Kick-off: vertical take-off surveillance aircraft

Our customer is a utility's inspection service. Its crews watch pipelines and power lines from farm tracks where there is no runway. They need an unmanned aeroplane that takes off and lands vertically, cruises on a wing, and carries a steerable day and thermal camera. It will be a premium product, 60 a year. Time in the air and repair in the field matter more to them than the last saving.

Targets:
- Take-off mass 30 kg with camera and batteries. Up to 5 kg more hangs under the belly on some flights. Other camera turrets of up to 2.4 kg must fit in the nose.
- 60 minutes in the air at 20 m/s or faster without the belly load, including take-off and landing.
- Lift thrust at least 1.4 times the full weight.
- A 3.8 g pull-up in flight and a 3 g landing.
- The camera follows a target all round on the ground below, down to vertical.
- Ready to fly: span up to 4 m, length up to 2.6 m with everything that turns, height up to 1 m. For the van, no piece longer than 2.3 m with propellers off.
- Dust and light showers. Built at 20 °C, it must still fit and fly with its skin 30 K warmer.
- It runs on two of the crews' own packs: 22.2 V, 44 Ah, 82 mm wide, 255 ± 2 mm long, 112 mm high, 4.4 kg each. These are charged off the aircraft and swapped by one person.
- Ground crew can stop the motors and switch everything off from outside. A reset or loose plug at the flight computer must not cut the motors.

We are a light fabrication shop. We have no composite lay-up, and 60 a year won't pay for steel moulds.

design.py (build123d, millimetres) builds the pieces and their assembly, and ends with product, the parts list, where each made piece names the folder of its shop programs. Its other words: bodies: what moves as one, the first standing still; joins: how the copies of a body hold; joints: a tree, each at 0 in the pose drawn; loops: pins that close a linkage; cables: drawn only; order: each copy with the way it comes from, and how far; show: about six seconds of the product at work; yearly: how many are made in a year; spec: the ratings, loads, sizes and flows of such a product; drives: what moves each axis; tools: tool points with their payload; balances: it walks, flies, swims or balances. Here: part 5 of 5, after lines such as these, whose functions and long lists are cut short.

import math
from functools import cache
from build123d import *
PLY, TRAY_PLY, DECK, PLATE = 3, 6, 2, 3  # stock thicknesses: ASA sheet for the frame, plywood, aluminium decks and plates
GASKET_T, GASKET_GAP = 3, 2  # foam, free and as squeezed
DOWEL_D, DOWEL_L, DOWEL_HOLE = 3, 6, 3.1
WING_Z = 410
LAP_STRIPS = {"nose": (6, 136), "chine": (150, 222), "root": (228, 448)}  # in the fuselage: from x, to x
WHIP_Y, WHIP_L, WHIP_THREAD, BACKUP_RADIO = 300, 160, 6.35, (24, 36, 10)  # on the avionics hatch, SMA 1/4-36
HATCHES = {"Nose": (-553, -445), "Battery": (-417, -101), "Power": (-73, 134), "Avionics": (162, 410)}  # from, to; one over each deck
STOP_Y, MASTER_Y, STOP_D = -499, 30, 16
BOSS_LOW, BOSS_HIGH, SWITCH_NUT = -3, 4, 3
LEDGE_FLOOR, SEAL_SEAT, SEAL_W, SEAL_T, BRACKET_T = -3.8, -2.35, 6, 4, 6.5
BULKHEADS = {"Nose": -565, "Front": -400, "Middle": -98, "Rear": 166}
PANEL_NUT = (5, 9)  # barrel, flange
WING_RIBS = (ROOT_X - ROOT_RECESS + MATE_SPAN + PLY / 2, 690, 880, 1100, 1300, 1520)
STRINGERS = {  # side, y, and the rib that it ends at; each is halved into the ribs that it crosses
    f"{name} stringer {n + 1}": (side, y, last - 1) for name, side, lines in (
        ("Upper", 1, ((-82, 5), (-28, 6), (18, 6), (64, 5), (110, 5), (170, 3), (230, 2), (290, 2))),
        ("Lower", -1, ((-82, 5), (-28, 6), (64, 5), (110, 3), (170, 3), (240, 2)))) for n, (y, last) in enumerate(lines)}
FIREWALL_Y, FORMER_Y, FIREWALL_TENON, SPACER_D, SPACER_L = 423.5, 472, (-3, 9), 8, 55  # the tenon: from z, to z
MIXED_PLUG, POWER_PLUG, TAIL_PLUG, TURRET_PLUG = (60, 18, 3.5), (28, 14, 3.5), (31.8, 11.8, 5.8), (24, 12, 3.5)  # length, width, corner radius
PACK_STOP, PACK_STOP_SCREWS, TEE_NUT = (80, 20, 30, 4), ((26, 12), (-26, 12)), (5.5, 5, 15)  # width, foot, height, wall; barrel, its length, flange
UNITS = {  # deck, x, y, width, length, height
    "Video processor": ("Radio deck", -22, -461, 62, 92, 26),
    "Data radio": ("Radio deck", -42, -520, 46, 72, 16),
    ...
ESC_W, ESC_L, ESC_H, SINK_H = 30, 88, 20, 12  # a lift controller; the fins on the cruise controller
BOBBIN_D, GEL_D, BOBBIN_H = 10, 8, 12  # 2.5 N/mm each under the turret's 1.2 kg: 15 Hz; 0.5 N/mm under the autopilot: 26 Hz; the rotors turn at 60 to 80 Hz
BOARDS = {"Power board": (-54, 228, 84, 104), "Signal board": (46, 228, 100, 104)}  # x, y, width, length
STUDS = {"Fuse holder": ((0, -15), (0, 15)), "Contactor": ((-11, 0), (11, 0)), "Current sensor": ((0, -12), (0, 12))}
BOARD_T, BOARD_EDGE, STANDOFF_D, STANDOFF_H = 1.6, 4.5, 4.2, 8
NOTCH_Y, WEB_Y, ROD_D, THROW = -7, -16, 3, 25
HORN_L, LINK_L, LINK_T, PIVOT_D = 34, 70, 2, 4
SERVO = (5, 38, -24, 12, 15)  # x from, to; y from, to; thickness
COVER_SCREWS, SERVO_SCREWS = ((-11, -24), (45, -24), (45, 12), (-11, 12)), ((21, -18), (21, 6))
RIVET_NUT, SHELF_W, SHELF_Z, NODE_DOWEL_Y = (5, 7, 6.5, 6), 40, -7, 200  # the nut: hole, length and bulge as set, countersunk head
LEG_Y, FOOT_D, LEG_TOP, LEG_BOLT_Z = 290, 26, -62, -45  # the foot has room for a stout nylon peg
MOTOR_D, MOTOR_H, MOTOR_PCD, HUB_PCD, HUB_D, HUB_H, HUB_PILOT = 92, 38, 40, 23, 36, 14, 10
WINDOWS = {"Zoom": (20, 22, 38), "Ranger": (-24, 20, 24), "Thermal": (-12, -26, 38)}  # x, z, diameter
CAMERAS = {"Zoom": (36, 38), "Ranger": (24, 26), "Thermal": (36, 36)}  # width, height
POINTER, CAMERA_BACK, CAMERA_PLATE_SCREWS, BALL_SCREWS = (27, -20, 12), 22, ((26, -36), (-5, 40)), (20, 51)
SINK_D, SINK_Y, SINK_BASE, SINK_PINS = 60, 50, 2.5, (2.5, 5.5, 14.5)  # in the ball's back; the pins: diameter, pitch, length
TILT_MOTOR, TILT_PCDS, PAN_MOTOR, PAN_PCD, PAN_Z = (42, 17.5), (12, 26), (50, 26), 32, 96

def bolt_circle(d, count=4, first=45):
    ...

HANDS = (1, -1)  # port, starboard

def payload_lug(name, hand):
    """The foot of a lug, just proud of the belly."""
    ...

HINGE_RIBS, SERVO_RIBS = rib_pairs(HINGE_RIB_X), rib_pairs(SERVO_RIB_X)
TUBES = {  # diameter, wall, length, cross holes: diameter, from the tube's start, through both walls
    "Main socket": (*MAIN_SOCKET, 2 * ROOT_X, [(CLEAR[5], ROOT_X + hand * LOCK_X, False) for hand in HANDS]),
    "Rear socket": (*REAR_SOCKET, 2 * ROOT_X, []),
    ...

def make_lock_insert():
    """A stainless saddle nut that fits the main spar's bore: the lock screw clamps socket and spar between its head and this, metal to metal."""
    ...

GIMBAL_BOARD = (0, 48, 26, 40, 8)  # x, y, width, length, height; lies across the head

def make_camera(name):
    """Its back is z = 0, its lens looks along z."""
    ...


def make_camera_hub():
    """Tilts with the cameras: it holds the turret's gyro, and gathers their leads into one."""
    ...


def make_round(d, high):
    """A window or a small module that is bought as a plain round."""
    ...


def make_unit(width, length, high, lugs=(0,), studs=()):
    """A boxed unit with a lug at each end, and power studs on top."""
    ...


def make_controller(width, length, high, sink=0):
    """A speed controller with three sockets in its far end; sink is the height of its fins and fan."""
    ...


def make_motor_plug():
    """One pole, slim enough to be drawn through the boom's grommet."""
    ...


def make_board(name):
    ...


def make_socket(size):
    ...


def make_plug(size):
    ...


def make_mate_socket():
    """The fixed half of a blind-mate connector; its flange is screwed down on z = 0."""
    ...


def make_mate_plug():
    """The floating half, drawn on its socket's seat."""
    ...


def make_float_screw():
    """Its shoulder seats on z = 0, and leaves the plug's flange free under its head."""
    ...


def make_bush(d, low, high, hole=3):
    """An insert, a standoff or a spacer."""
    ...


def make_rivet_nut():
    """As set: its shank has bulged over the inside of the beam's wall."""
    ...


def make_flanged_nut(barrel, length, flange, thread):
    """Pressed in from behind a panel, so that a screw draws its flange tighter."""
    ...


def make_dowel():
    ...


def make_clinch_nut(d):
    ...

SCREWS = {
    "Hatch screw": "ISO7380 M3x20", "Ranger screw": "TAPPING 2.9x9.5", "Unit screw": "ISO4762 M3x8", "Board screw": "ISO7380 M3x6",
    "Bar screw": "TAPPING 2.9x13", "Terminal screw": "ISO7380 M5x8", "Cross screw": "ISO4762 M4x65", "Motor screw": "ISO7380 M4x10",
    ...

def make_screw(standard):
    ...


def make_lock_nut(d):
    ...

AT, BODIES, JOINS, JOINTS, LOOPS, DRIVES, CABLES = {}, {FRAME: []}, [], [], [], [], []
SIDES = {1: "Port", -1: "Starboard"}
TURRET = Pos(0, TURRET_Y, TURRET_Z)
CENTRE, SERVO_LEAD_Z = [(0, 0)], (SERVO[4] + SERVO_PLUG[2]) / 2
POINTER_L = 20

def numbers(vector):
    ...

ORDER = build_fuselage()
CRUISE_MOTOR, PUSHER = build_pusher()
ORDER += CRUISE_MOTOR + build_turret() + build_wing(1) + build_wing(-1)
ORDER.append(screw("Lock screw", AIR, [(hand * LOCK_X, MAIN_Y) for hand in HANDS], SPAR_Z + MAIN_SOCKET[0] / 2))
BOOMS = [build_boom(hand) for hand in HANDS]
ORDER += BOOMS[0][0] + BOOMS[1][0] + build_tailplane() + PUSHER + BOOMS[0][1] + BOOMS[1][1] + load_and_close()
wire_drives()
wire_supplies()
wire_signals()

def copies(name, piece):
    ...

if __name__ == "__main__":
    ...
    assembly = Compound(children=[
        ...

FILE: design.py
        *copies("Ranger window", make_round(WINDOWS["Ranger"][2], 2)),  # Ranger window
        *copies("Thermal camera", make_camera("Thermal")),  # Thermal camera
        *copies("Thermal window", make_round(WINDOWS["Thermal"][2], 2)),  # Thermal window
        *copies("Laser pointer", make_round(POINTER[2], POINTER_L)),  # Laser pointer
        *copies("Gimbal board", make_unit(*GIMBAL_BOARD[2:])),  # Gimbal board
        *copies("Camera hub", make_camera_hub()),  # Camera hub
        *copies("Lift controller", make_controller(ESC_W, ESC_L, ESC_H)),  # Lift controller
        *copies("Autopilot", make_unit(*UNITS["Autopilot"][3:], lugs=(-15, 15))),  # Autopilot
        *copies("Video processor", make_unit(*UNITS["Video processor"][3:])),  # Video processor
        *copies("Data radio", make_unit(*UNITS["Data radio"][3:])),  # Data radio
        *copies("Satellite receiver", make_unit(*UNITS["Satellite receiver"][3:])),  # Satellite receiver
        *copies("Cruise controller", make_controller(*UNITS["Cruise controller"][3:], SINK_H)),  # Cruise controller
        *copies("Motor plug", make_motor_plug()),  # Motor plug
        *copies("Servo regulator", make_unit(*UNITS["Servo regulator-1"][3:])),  # Servo regulator
        *copies("Fuse holder", make_unit(*UNITS["Fuse holder"][3:], studs=STUDS["Fuse holder"])),  # Fuse holder
        *copies("Avionics fuse", make_unit(*UNITS["Avionics fuse"][3:])),  # Avionics fuse
        *copies("Contactor", make_unit(*UNITS["Contactor"][3:], studs=STUDS["Contactor"])),  # Contactor
        *copies("Current sensor", make_unit(*UNITS["Current sensor"][3:], studs=STUDS["Current sensor"])),  # Current sensor
        *copies("Power board", make_board("Power board")),  # Power board
        *copies("Signal board", make_board("Signal board")),  # Signal board
        *copies("Wing socket", make_mate_socket()),  # Wing socket
        *copies("Wing plug", make_mate_plug()),  # Wing plug
        *copies("Boom socket", make_mate_socket()),  # Boom socket
        *copies("Boom plug", make_mate_plug()),  # Boom plug
        *copies("Float screw", make_float_screw()),  # Float screw
        *copies("Battery socket", make_socket(POWER_PLUG)),  # Battery socket
        *copies("Battery plug", make_plug(POWER_PLUG)),  # Battery plug
        *copies("Tail socket", make_socket(TAIL_PLUG)),  # Tail socket
        *copies("Tail plug", make_plug(TAIL_PLUG)),  # Tail plug
        *copies("Turret socket", make_socket(TURRET_PLUG)),  # Turret socket
        *copies("Turret plug", make_plug(TURRET_PLUG)),  # Turret plug
        *copies("Deck nut", make_clinch_nut(3)),  # Deck nut
        *copies("Firewall nut", make_clinch_nut(4)),  # Firewall nut
        *copies("Standoff", make_bush(STANDOFF_D, 0, STANDOFF_H)),  # Standoff
        *copies("Insert", make_bush(4, -4, 0)),  # Insert
        *copies("Lock insert", make_lock_insert()),  # Lock insert
        *copies("Rivet nut", make_rivet_nut()),  # Rivet nut
        *copies("Motor spacer", make_bush(SPACER_D, 0, SPACER_L, 4.3)),  # Motor spacer
        *copies("Tee nut", make_flanged_nut(*TEE_NUT, 4)),  # Tee nut
        *copies("Panel nut", make_flanged_nut(PANEL_NUT[0], PLY, PANEL_NUT[1], 3)),  # Panel nut
        *copies("Shelf nut", make_flanged_nut(PANEL_NUT[0], TRAY_PLY, PANEL_NUT[1], 3)),  # Shelf nut
        *copies("Dowel", make_dowel()),  # Dowel
        *copies("Leg nut", make_lock_nut(4)),  # Leg nut
        *copies("Elbow nut", make_lock_nut(3)),  # Elbow nut
        *copies("Hatch screw", make_screw(SCREWS["Hatch screw"])),  # Hatch screw
        *copies("Ranger screw", make_screw(SCREWS["Ranger screw"])),  # Ranger screw
        *copies("Unit screw", make_screw(SCREWS["Unit screw"])),  # Unit screw
        *copies("Board screw", make_screw(SCREWS["Board screw"])),  # Board screw
        *copies("Bar screw", make_screw(SCREWS["Bar screw"])),  # Bar screw
        *copies("Terminal screw", make_screw(SCREWS["Terminal screw"])),  # Terminal screw
        *copies("Cross screw", make_screw(SCREWS["Cross screw"])),  # Cross screw
        *copies("Motor screw", make_screw(SCREWS["Motor screw"])),  # Motor screw
        *copies("Hub screw", make_screw(SCREWS["Hub screw"])),  # Hub screw
        *copies("Lock screw", make_screw(SCREWS["Lock screw"])),  # Lock screw
        *copies("Boom bolt", make_screw(SCREWS["Boom bolt"])),  # Boom bolt
        *copies("Servo screw", make_screw(SCREWS["Servo screw"])),  # Servo screw
        *copies("Cover screw", make_screw(SCREWS["Cover screw"])),  # Cover screw
        *copies("Controller screw", make_screw(SCREWS["Controller screw"])),  # Controller screw
        *copies("Heat plate screw", make_screw(SCREWS["Heat plate screw"])),  # Heat plate screw
        *copies("Leg screw", make_screw(SCREWS["Leg screw"])),  # Leg screw
        *copies("Clamp screw", make_screw(SCREWS["Clamp screw"])),  # Clamp screw
        *copies("Pinch screw", make_screw(SCREWS["Pinch screw"])),  # Pinch screw
        *copies("Pod screw", make_screw(SCREWS["Pod screw"])),  # Pod screw
        *copies("Elbow screw", make_screw(SCREWS["Elbow screw"])),  # Elbow screw
        *copies("Collar screw", make_screw(SCREWS["Collar screw"])),  # Collar screw
        *copies("Damper screw", make_screw(SCREWS["Damper screw"])),  # Damper screw
        *copies("Pan stator screw", make_screw(SCREWS["Pan stator screw"])),  # Pan stator screw
        *copies("Pan rotor screw", make_screw(SCREWS["Pan rotor screw"])),  # Pan rotor screw
        *copies("Slip ring screw", make_screw(SCREWS["Slip ring screw"])),  # Slip ring screw
        *copies("Head screw", make_screw(SCREWS["Head screw"])),  # Head screw
        *copies("Cheek screw", make_screw(SCREWS["Cheek screw"])),  # Cheek screw
        *copies("Tilt rotor screw", make_screw(SCREWS["Tilt rotor screw"])),  # Tilt rotor screw
        *copies("Camera screw", make_screw(SCREWS["Camera screw"])),  # Camera screw
        *copies("Ball screw", make_screw(SCREWS["Ball screw"])),  # Ball screw
        *copies("Camera plate screw", make_screw(SCREWS["Camera plate screw"])),  # Camera plate screw
        *copies("Gimbal board screw", make_screw(SCREWS["Gimbal board screw"])),  # Gimbal board screw
        *copies("Autopilot screw", make_screw(SCREWS["Autopilot screw"])),  # Autopilot screw
        *copies("Ranger cap screw", make_screw(SCREWS["Ranger cap screw"])),  # Ranger cap screw
        *copies("Cap screw", make_screw(SCREWS["Cap screw"])),  # Cap screw
        *copies("Stop screw", make_screw(SCREWS["Stop screw"])),  # Stop screw
        *copies("Rod screw", make_screw(SCREWS["Rod screw"])),  # Rod screw
        *copies("Socket screw", make_screw(SCREWS["Socket screw"])),  # Socket screw
        *copies("Lug screw", make_screw(SCREWS["Lug screw"])),  # Lug screw
        *copies("Lid screw", make_screw(SCREWS["Lid screw"])),  # Lid screw
        *copies("Bridge screw", make_screw(SCREWS["Bridge screw"])),  # Bridge screw
    ])

# ---------------------------------------------------------------- product
UNDER, OVER, MAUVE, DARK = "#8d5248 paint", "#b9b7cc paint", "#8f7d8e paint", "#26222a plastic"
ALU, SHEET_ALU, NYLON = "aluminium 6061-T6", "aluminium 5052-H32", "#3a3a3e plastic"
ENDS = ("Front", "Rear")
MADE = (  # material, finish, pieces
    ("ASA", OVER, "Upper shell", "Port upper skin", "Starboard upper skin"),
    ("ASA", UNDER, "Lower shell", "Port lower skin", "Starboard lower skin"),
    ("ASA", "white plastic", "Rear web", *STRINGERS, *(f"{side} edge strip" for side in SIDES.values()),
     *(f"{name} rib {n + 1}" for name, ribs in (("Wing", WING_RIBS), ("Hinge", HINGE_RIBS), ("Servo", SERVO_RIBS)) for n in range(len(ribs)))),
    ("PA12", OVER, *(f"{name} hatch" for name in HATCHES), "Tail shell", "Tail flap", "Elbow"),
    ("PA12", UNDER, "Port winglet", "Starboard winglet", "Aileron", "Aerial cover", "Tail cone", "Leg node", "Collar",
     *(f"{end} {name}" for end in ENDS for name in ("pylon", "pod lid", "pod bowl"))),
    ("PA12", MAUVE, "Leg", "Cheek", "Cheek cap"),
    ("PA12", DARK, "Vent grille", "Ranger housing", "Ranger cap", "Turret head", "Head lid"),
    ("PA12", "#48435c plastic", "Ball shell", "Ball face"),
    ("PA12", NYLON, *(f"{name} ledge" for name in HATCHES), "Spar bush", "Spar plug", "Spar nose", "Servo frame", "Bus base", "Battery stop",
     *(f"{side} {name} strip" for side in SIDES.values() for name in LAP_STRIPS)),
    ("ASA", "white plastic", "Keel", "Centre rib", "Root rib", "Tail former", "Socket shelf", *(f"{name} bulkhead" for name in BULKHEADS)),
    ("plywood", "plywood", "Pitot post", "Plug shelf", "Battery tray"),
    ("foam", "black rubber", "Head gasket", "Sink gasket"),
    (SHEET_ALU, "aluminium", "Radio deck", "Power deck", "Avionics deck", "Nose deck", "Camera plate"),
    (SHEET_ALU, UNDER, "Wing servo cover", "Link"),
    (SHEET_ALU, "#3c3448 paint", "Tail servo cover"),
    (ALU, "aluminium", "Firewall", "Motor cross", "Main hardpoint", "Rear hardpoint", "Motor plate", "Hub plate",
     "Heat bridge", "Tube clamp", "Damped plate", "Tilt pin", "Seat ring", *(name for name in TUBES if "boom" not in name and "rod" not in name)),
    (ALU, UNDER, "Horn", "Payload lug", "Beam", "Front boom tube", "Rear boom tube"),
    (ALU, "#a8766c paint", "Front heat plate", "Rear heat plate"),
    ("stainless steel 304", "stainless steel", "Lock insert", "Aileron hinge rod", "Tail hinge rod", "Elevator hinge rod"),
    ("copper", "copper", "Bus bar"),
    ("FR4", "green plastic", *BOARDS),
)


def folder(name):
    return "servo_cover" if name.endswith("servo cover") else name.lower().replace(" ", "_")


def tapped(d, spots, start, end, male=False):
    pitch = {2: 0.4, 2.9: -1.1, 3: 0.5, 4: 0.7, WHIP_THREAD: 0.71, 16: 1}[d]
    return [{"male": male, "d": d, "pitch": pitch, "from": [x, y, start], "to": [x, y, end]} for x, y in spots]


def bought(name, material, finish, grams, threads=None):
    return {"bought": name, "material": material, "finish": finish, "grams": grams, **({"threads": threads} if threads else {})}


MOTOR = "brushless outrunner motor 8017, 130 rpm/V, 44 V 3 kW"
SERVO_NAME = "digital wing servo 15 mm, 8 V, 2.5 N m, steel gears 300:1, position sensor"
PAN_NAME, TILT_NAME = "hollow-shaft gimbal motor 4315 with encoder, 12 V 12 W", "gimbal motor 3510 with encoder, 12 V 8 W"
RING_NAME, ESC_NAME = "capsule slip ring 12.4 mm, 12 ways, 2 A", "brushless speed controller 60 V 80 A"
BLACK = "black plastic"
BOUGHT = {
    "Motor stator": bought(MOTOR, "copper", "dark grey paint", 370, tapped(4, bolt_circle(MOTOR_PCD), 0, 7)),
    "Motor bell": bought(MOTOR, "aluminium", "#2b2428 paint", 200, tapped(3, bolt_circle(HUB_PCD), MOTOR_H, 31.1)),
    "Right-hand propeller": bought("carbon propeller 28 x 9.2, right-hand", "carbon", DARK, 95),
    "Left-hand propeller": bought("carbon propeller 28 x 9.2, left-hand", "carbon", DARK, 95),
    "Pusher propeller": bought("carbon pusher propeller 26 x 13", "carbon", "#4a2c2c plastic", 110),
    "Lift controller": bought(f"{ESC_NAME}, potted", "aluminium", BLACK, 110),
    "Cruise controller": bought(f"{ESC_NAME} with heat sink, fan and telemetry", "aluminium", BLACK, 150),
    "Motor plug": bought("insulated bullet plug 5.5 mm, 100 A", "brass", BLACK, 2),
    "Servo regulator": bought("servo supply regulator 60 V to 8 V, 15 A, 25 A peak, with ideal-diode output", "aluminium", BLACK, 55),
    "Servo plug": bought("keyed servo plug, 3 x 5 A", "plastic", BLACK, 0.5),
    "Servo case": bought(SERVO_NAME, "aluminium", "dark grey paint", 46, tapped(3, SERVO_SCREWS, -SERVO[4] / 2, 6 - SERVO[4] / 2)),
    "Servo arm": bought(SERVO_NAME, "aluminium", "dark grey paint", 5, [{"male": False, "d": 3, "pitch": 0.5, "from": [-PLATE / 2, 0, -HORN_L], "to": [PLATE / 2, 0, -HORN_L]}]),
    "Pivot screw": bought("shoulder screw 4 x 2.3, M3", "stainless steel", "stainless steel", 1, tapped(3, CENTRE, 0, -PLATE, True)),
    "Pan stator": bought(PAN_NAME, "copper", "dark grey paint", 85, tapped(3, bolt_circle(PAN_PCD), 0, 5)),
    "Pan bell": bought(PAN_NAME, "aluminium", "black paint", 50, tapped(3, bolt_circle(PAN_PCD), PAN_MOTOR[1], PAN_MOTOR[1] - 4.5)),
    "Tilt stator": bought(TILT_NAME, "copper", "dark grey paint", 50, tapped(3, bolt_circle(TILT_PCDS[1]), 0, 5)),
    "Tilt bell": bought(TILT_NAME, "aluminium", "black paint", 28, tapped(2, bolt_circle(TILT_PCDS[0]), TILT_MOTOR[1], TILT_MOTOR[1] - 4.5)),
    "Slip ring": bought(RING_NAME, "plastic", BLACK, 8),
    "Slip ring rotor": bought(RING_NAME, "plastic", BLACK, 2),
    "Bearing inner ring": {"bought": "BEARING 6801"},
    "Bearing outer ring": {"bought": "BEARING 6801"},
    "Cable bush": bought("rubber cable sleeve 6.4 x 4.6", "rubber", "black rubber", 0.2),
    "Grommet": bought("rubber grommet 11 x 16 x 3", "rubber", "black rubber", 1),
    "Gimbal board": bought("two-axis gimbal controller with encoder inputs, 12 V", "plastic", BLACK, 18),
    "Camera hub": bought("camera hub with three-axis gyro and network port, 12 V 1 W", "plastic", BLACK, 6),
    **{f"{name} camera": bought(kind, "aluminium", BLACK, grams, tapped(3, [(s * (CAMERAS[name][0] / 2 - 6), 0) for s in HANDS], 0, 6)) for name, kind, grams in (
        ("Zoom", "zoom block camera 10x, 12 V 4 W", 130), ("Ranger", "laser rangefinder module 1.5 km, 12 V 2 W", 45), ("Thermal", "thermal camera core 640 x 512, 12 V 2 W", 110))},
    "Zoom window": bought("coated glass window 38 x 2", "glass", "clear", 6),
    "Ranger window": bought("coated glass window 24 x 2", "glass", "clear", 2),
    "Thermal window": bought("germanium window 38 x 2", "glass", "#56607a paint", 12),  # germanium with a hard coat
    "Laser pointer": bought("infrared pointer module 12 x 20, 12 V", "brass", "brass", 9),
    **{name: bought(f"{kind} bobbin mount {d} x {BOBBIN_H}, {rate} N/mm, M3 male-female", "rubber", "black rubber", grams, tapped(3, CENTRE, 0, -4, True) + tapped(3, CENTRE, BOBBIN_H, BOBBIN_H - 5))
       for name, kind, d, rate, grams in (("Bobbin", "soft silicone", BOBBIN_D, 2.5, 3), ("Gel bobbin", "silicone gel", GEL_D, 0.5, 2))},
    "Loom seal": bought("silicone cable seal for an 8 mm hole and a 3 mm loom", "rubber", "black rubber", 0.3),

    "Ball seal": bought(f"closed-cell EPDM foam cord {GASKET_T} x {GASKET_T}, joined to a ring", "foam", "black rubber", 0.6),
    "Heat sink": bought(f"round pin-fin heat sink {SINK_D} x 17, black anodised, 3.5 K/W in still air", "aluminium", "black paint", 34),
    "Desiccant": bought("silica gel capsule 14 x 8", "plastic", "white plastic", 1),
    "Autopilot": bought("autopilot with gyros, accelerometers and barometer, 5 V 3 W", "aluminium", "orange paint", 75),
    "Video processor": bought("video encoder and tracker with network port, 12 V 10 W", "aluminium", "dark grey paint", 150),
    "Data radio": bought("data and video radio 2.4 GHz with network port and two aerial ports, 12 V 8 W", "aluminium", "aluminium", 70),
    "Satellite receiver": bought("satellite receiver with compass and air data sensor (airspeed and height; one pitot and two static nipples), 5 V", "plastic", BLACK, 45),
    "Aerial": bought("patch aerial 100 x 70, 2.4 GHz", "plastic", "green plastic", 20),
    "Dipole": bought("printed dipole aerial 62 x 12, 2.4 GHz, omnidirectional", "plastic", "green plastic", 3),
    "Backup radio": bought("command radio 868 MHz with sealed SMA bulkhead socket, 5 V 1 W", "aluminium", "aluminium", 14, tapped(WHIP_THREAD, CENTRE, 0, BOSS_HIGH - BOSS_LOW + 6, True)),
    "Whip": bought("half-wave whip aerial 868 MHz, SMA, omnidirectional", "plastic", BLACK, 10, tapped(WHIP_THREAD, CENTRE, 0, 7)),
    "Static port": bought("flush static port 16 mm with hose nipple", "aluminium", OVER, 1),
    "Ranger": bought("laser altimeter 100 m, 5 V", "plastic", BLACK, 22),
    "Pitot": bought("pitot tube 6 x 70", "aluminium", "aluminium", 5),
    "Fuse holder": bought("MIDI fuse holder with 200 A 58 V slow fuse", "plastic", BLACK, 60),
    "Avionics fuse": bought("four-way mini blade fuse block, 3 x 7.5 A and 1 A, 58 V", "plastic", BLACK, 30),
    "Contactor": bought("sealed contactor 250 A 60 V with precharge and a 2 A auxiliary make contact, suppressed 48 V coil of 290 ohm", "plastic", BLACK, 180),
    "Current sensor": bought("Hall current sensor 300 A, 5 V", "plastic", BLACK, 40),
    "Stop switch": bought("latching stop button 16 mm with panel gasket, two break contacts in parallel, 60 V 1 A", "plastic", "red plastic", 14, tapped(STOP_D, CENTRE, 0, -14, True)),
    "Master switch": bought("sealed locking toggle switch with 20 A breaker, 60 V, M16 bush", "plastic", BLACK, 28, tapped(STOP_D, CENTRE, 0, BOSS_HIGH - BOSS_LOW + 4, True)),
    "Switch nut": bought("panel nut M16 x 1", "brass", "nickel", 3, tapped(STOP_D, CENTRE, 0, SWITCH_NUT)),
    "Cable lug": bought("right-angle cable lug M5", "copper", "tin", 5),
    "Battery": bought("lithium battery pack 6S 22.2 V 44 Ah with protection, thermistor and handle", "plastic", "blue plastic", 4400),
    "Pack pad": bought("self-adhesive EPDM foam pad 80 x 24 x 12", "foam", "black rubber", 3),
    "Strap": bought("hook-and-loop battery strap 25 mm", "fabric", "black fabric", 18) | {"flexible": True},
    "Foot": bought(f"push-on rubber ball foot {FOOT_D} mm", "rubber", "black rubber", 8),
    **{f"{name} seal": bought(f"soft EPDM foam tape {SEAL_W} x {SEAL_T}, {name.lower()} hatch", "foam", "black rubber", 3) for name in HATCHES},
    **{f"{name} {half}": bought(f"keyed sealed blind-mate connector, {kind} {half}, 2 x 150 A + 2 x 20 A + 10 signal pins", "plastic", BLACK, 28)
       for name in ("Wing", "Boom") for half, kind in (("socket", "flanged"), ("plug", "floating"))},
    "Float screw": bought("shoulder screw 4 x 2.3, M3, wide head", "stainless steel", "stainless steel", 1.4, tapped(3, CENTRE, 0, -4, True)),
    **{name: bought(f"flanged knurled press-in nut M3 x {length}", "brass", "brass", grams, tapped(3, CENTRE, length, -1)) for name, length, grams in (("Panel nut", PLY, 0.8), ("Shelf nut", TRAY_PLY, 1.1))},
    "Hatch stud": bought("captive quarter-turn stud 4 x 21 with sealing ring", "stainless steel", "stainless steel", 2.2),
    "Stud catch": bought("knurled press-in quarter-turn receptacle 6 mm with spring wire", "stainless steel", "stainless steel", 0.9),
    **{f"Battery {half}": bought(f"keyed anti-spark connector {half}, 2 x 150 A, 300 A peak", "plastic", "yellow plastic", 16) for half in ("socket", "plug")},
    **{f"Tail {half}": bought(f"keyed connector {half}, 6 x 5 A", "plastic", BLACK, 5) for half in ("socket", "plug")},
    **{f"Turret {half}": bought(f"keyed connector {half}, 12 x 2 A", "plastic", BLACK, 4) for half in ("socket", "plug")},
    "Rivet nut": bought("flush rivet nut M3 x 9", "aluminium", "aluminium", 0.3, tapped(3, CENTRE, 0, RIVET_NUT[1])) | {"set": True},
    "Tee nut": bought("pronged tee nut M4 x 5", "steel", "zinc steel", 1.8, tapped(4, CENTRE, TEE_NUT[1], -1)),
    "Motor spacer": bought("round spacer 8 x 4.3 x 55", "aluminium", "aluminium", 5.3),
    "Dowel": {"bought": f"ISO2338 {DOWEL_D}x{DOWEL_L}"},
    "Deck nut": {"bought": "CLINCH M3"},
    "Firewall nut": {"bought": "CLINCH M4"},
    "Standoff": {"bought": "STANDOFF M3x8"},
    "Insert": {"bought": "INSERT M3x4"},
    "Leg nut": {"bought": "ISO10511 M4"},
    "Elbow nut": {"bought": "ISO10511 M3"},
    **{name: {"bought": standard} for name, standard in SCREWS.items() if name not in ("Hatch screw", "Ball screw")},
    "Ball screw": bought("pan head sealing tapping screw 2.9 x 13, O-ring under the head", "stainless steel", "stainless steel", 0.8, tapped(2.9, CENTRE, 0, -13, True)),
    "Hatch screw": bought("button head sealing screw M3 x 20, O-ring under the head", "stainless steel", "stainless steel", 1.2, tapped(3, CENTRE, 0, -20, True)),
}
LIFT_ROTORS = [joint["name"] for joint in JOINTS if joint["name"].endswith("rotor")]


def flying(turns, pusher=0, roll=0, pitch=0, yaw=0, **turret):
    sense = lambda name: 1 if name in ("port rear rotor", "starboard front rotor") else -1
    move = {name: 360 * turns * sense(name) for name in LIFT_ROTORS} | {"pusher": 360 * pusher} | turret
    for hand, side in SIDES.items():
        side = side.lower()
        move |= {f"{side} flap servo": hand * roll, f"{side} aileron servo": hand * roll, f"{side} rudder servo": hand * yaw, f"{side} elevator servo": pitch}
    return {"move": move | {"centre elevator servo": pitch}, "seconds": 1.5, "steady": True}


product = {
    "name": "Twin-boom VTOL surveillance aircraft",
    "yearly": 60,
    "pieces": {name: {"folder": folder(name), "material": material, "finish": finish} for material, finish, *names in MADE for name in names} | BOUGHT,
    "bodies": BODIES,
    "joins": JOINS,
    "joints": JOINTS,
    "loops": LOOPS,
    "drives": DRIVES,
    # The balance point lies at the rotors' centre, about 40 mm ahead of the neutral point, and the packs have one station. The payload of 5 kg hangs on the four
    # belly lugs, which lie round the balance point, so it needs no trim. The nose deck's four nuts and the plug take other turrets, up to 2.4 kg.
    "tools": [{"on": "Payload lug-1", "at": [0, 0, WING_Z + payload_lug("Middle", 1)[2]], "payload_kg": 5},
              {"on": "Nose deck-1", "at": numbers(TURRET.position), "payload_kg": 2.4}],
    "balances": True,  # it flies
    #   each controller feeds its motor by three plugged leads of 6 mm2 (black) and takes its throttle from the signal board (white); the cruise one reports back (green).
    # 44.4 V avionics feeds: tapped on the battery's side of the motor fuse, through the master switch and its 20 A breaker, which shuts everything off from outside,
    #   and three 7.5 A fuses to the power board (2.7 A on a low pack) and the two servo regulators.
    #   A divider on the power board gives the autopilot the battery's voltage.
    # Contactor's coil, 0.17 A on a full pack: from a 1 A fuse by the stop button (yellow). To arm, the autopilot pulls it in by a 1.6 A switch on the power board;
    #   its own auxiliary contact then holds it to minus (black), so a reset, a loose plug or a dead board can't open it. The stop button or the master switch does.
    # 12 V, 3 A, own fuse: data radio and video processor, 1.5 A together; a network lead (blue) takes the video from the one to the other.
    # 12 V for the turret, 3 A, own fuse, 2.4 A at most: by the turret's plug and the slip ring to the gimbal board, which drives each motor (black) and reads its encoder (four cores).
    #   Twelve cores (three for each pole, two network pairs and a pair for the gyro) run on through the tilt pin to the camera hub, which holds the gyro and feeds cameras and pointer; their video comes back by it to the video processor.
    # 8 V, two regulators of 15 A (25 A peak), either of which carries all nine servos (15 A at rated torque, 31 A stalled): joined on the signal board,
    #   by a pair of 2.5 mm2 to each wing connector, and from there and from the boom and tail connectors to each servo's plug (orange).
    # 5 V, 3 A, from the power board or, if that fails, from the 8 V rail: autopilot, signal buffers, current sensor, laser altimeter (four cores), satellite receiver;
    #   three hoses (white) join its air data sensor to the pitot and to both static ports, so speed and height don't depend on the cabin's pressure.
    #   The backup radio (four cores from the autopilot) takes commands by its whip on top. The data radio picks the better of the dipole in the belly, which sees the horizon all round, and the patch.
    # Grey looms are sheathed cables with a core for each pin of their socket, and the aerials' leads are coaxial. Leads are laid before the skins and tubes are closed.
    # The small plugs at the boxed units and the ties along the way are left undrawn
    "cables": CABLES,
    "order": ORDER,
    "show": [
        flying(3, pan=60, tilt=40),
        flying(6, 2, pitch=-THROW, yaw=THROW, pan=-60, tilt=90),
        flying(7, 5, roll=THROW, pitch=THROW, yaw=-THROW, pan=-180, tilt=30),
        flying(7, 9, roll=-THROW, pan=-360, tilt=0),
    ],
    "spec": {"grams": 30000, "volts": 44.4},
}
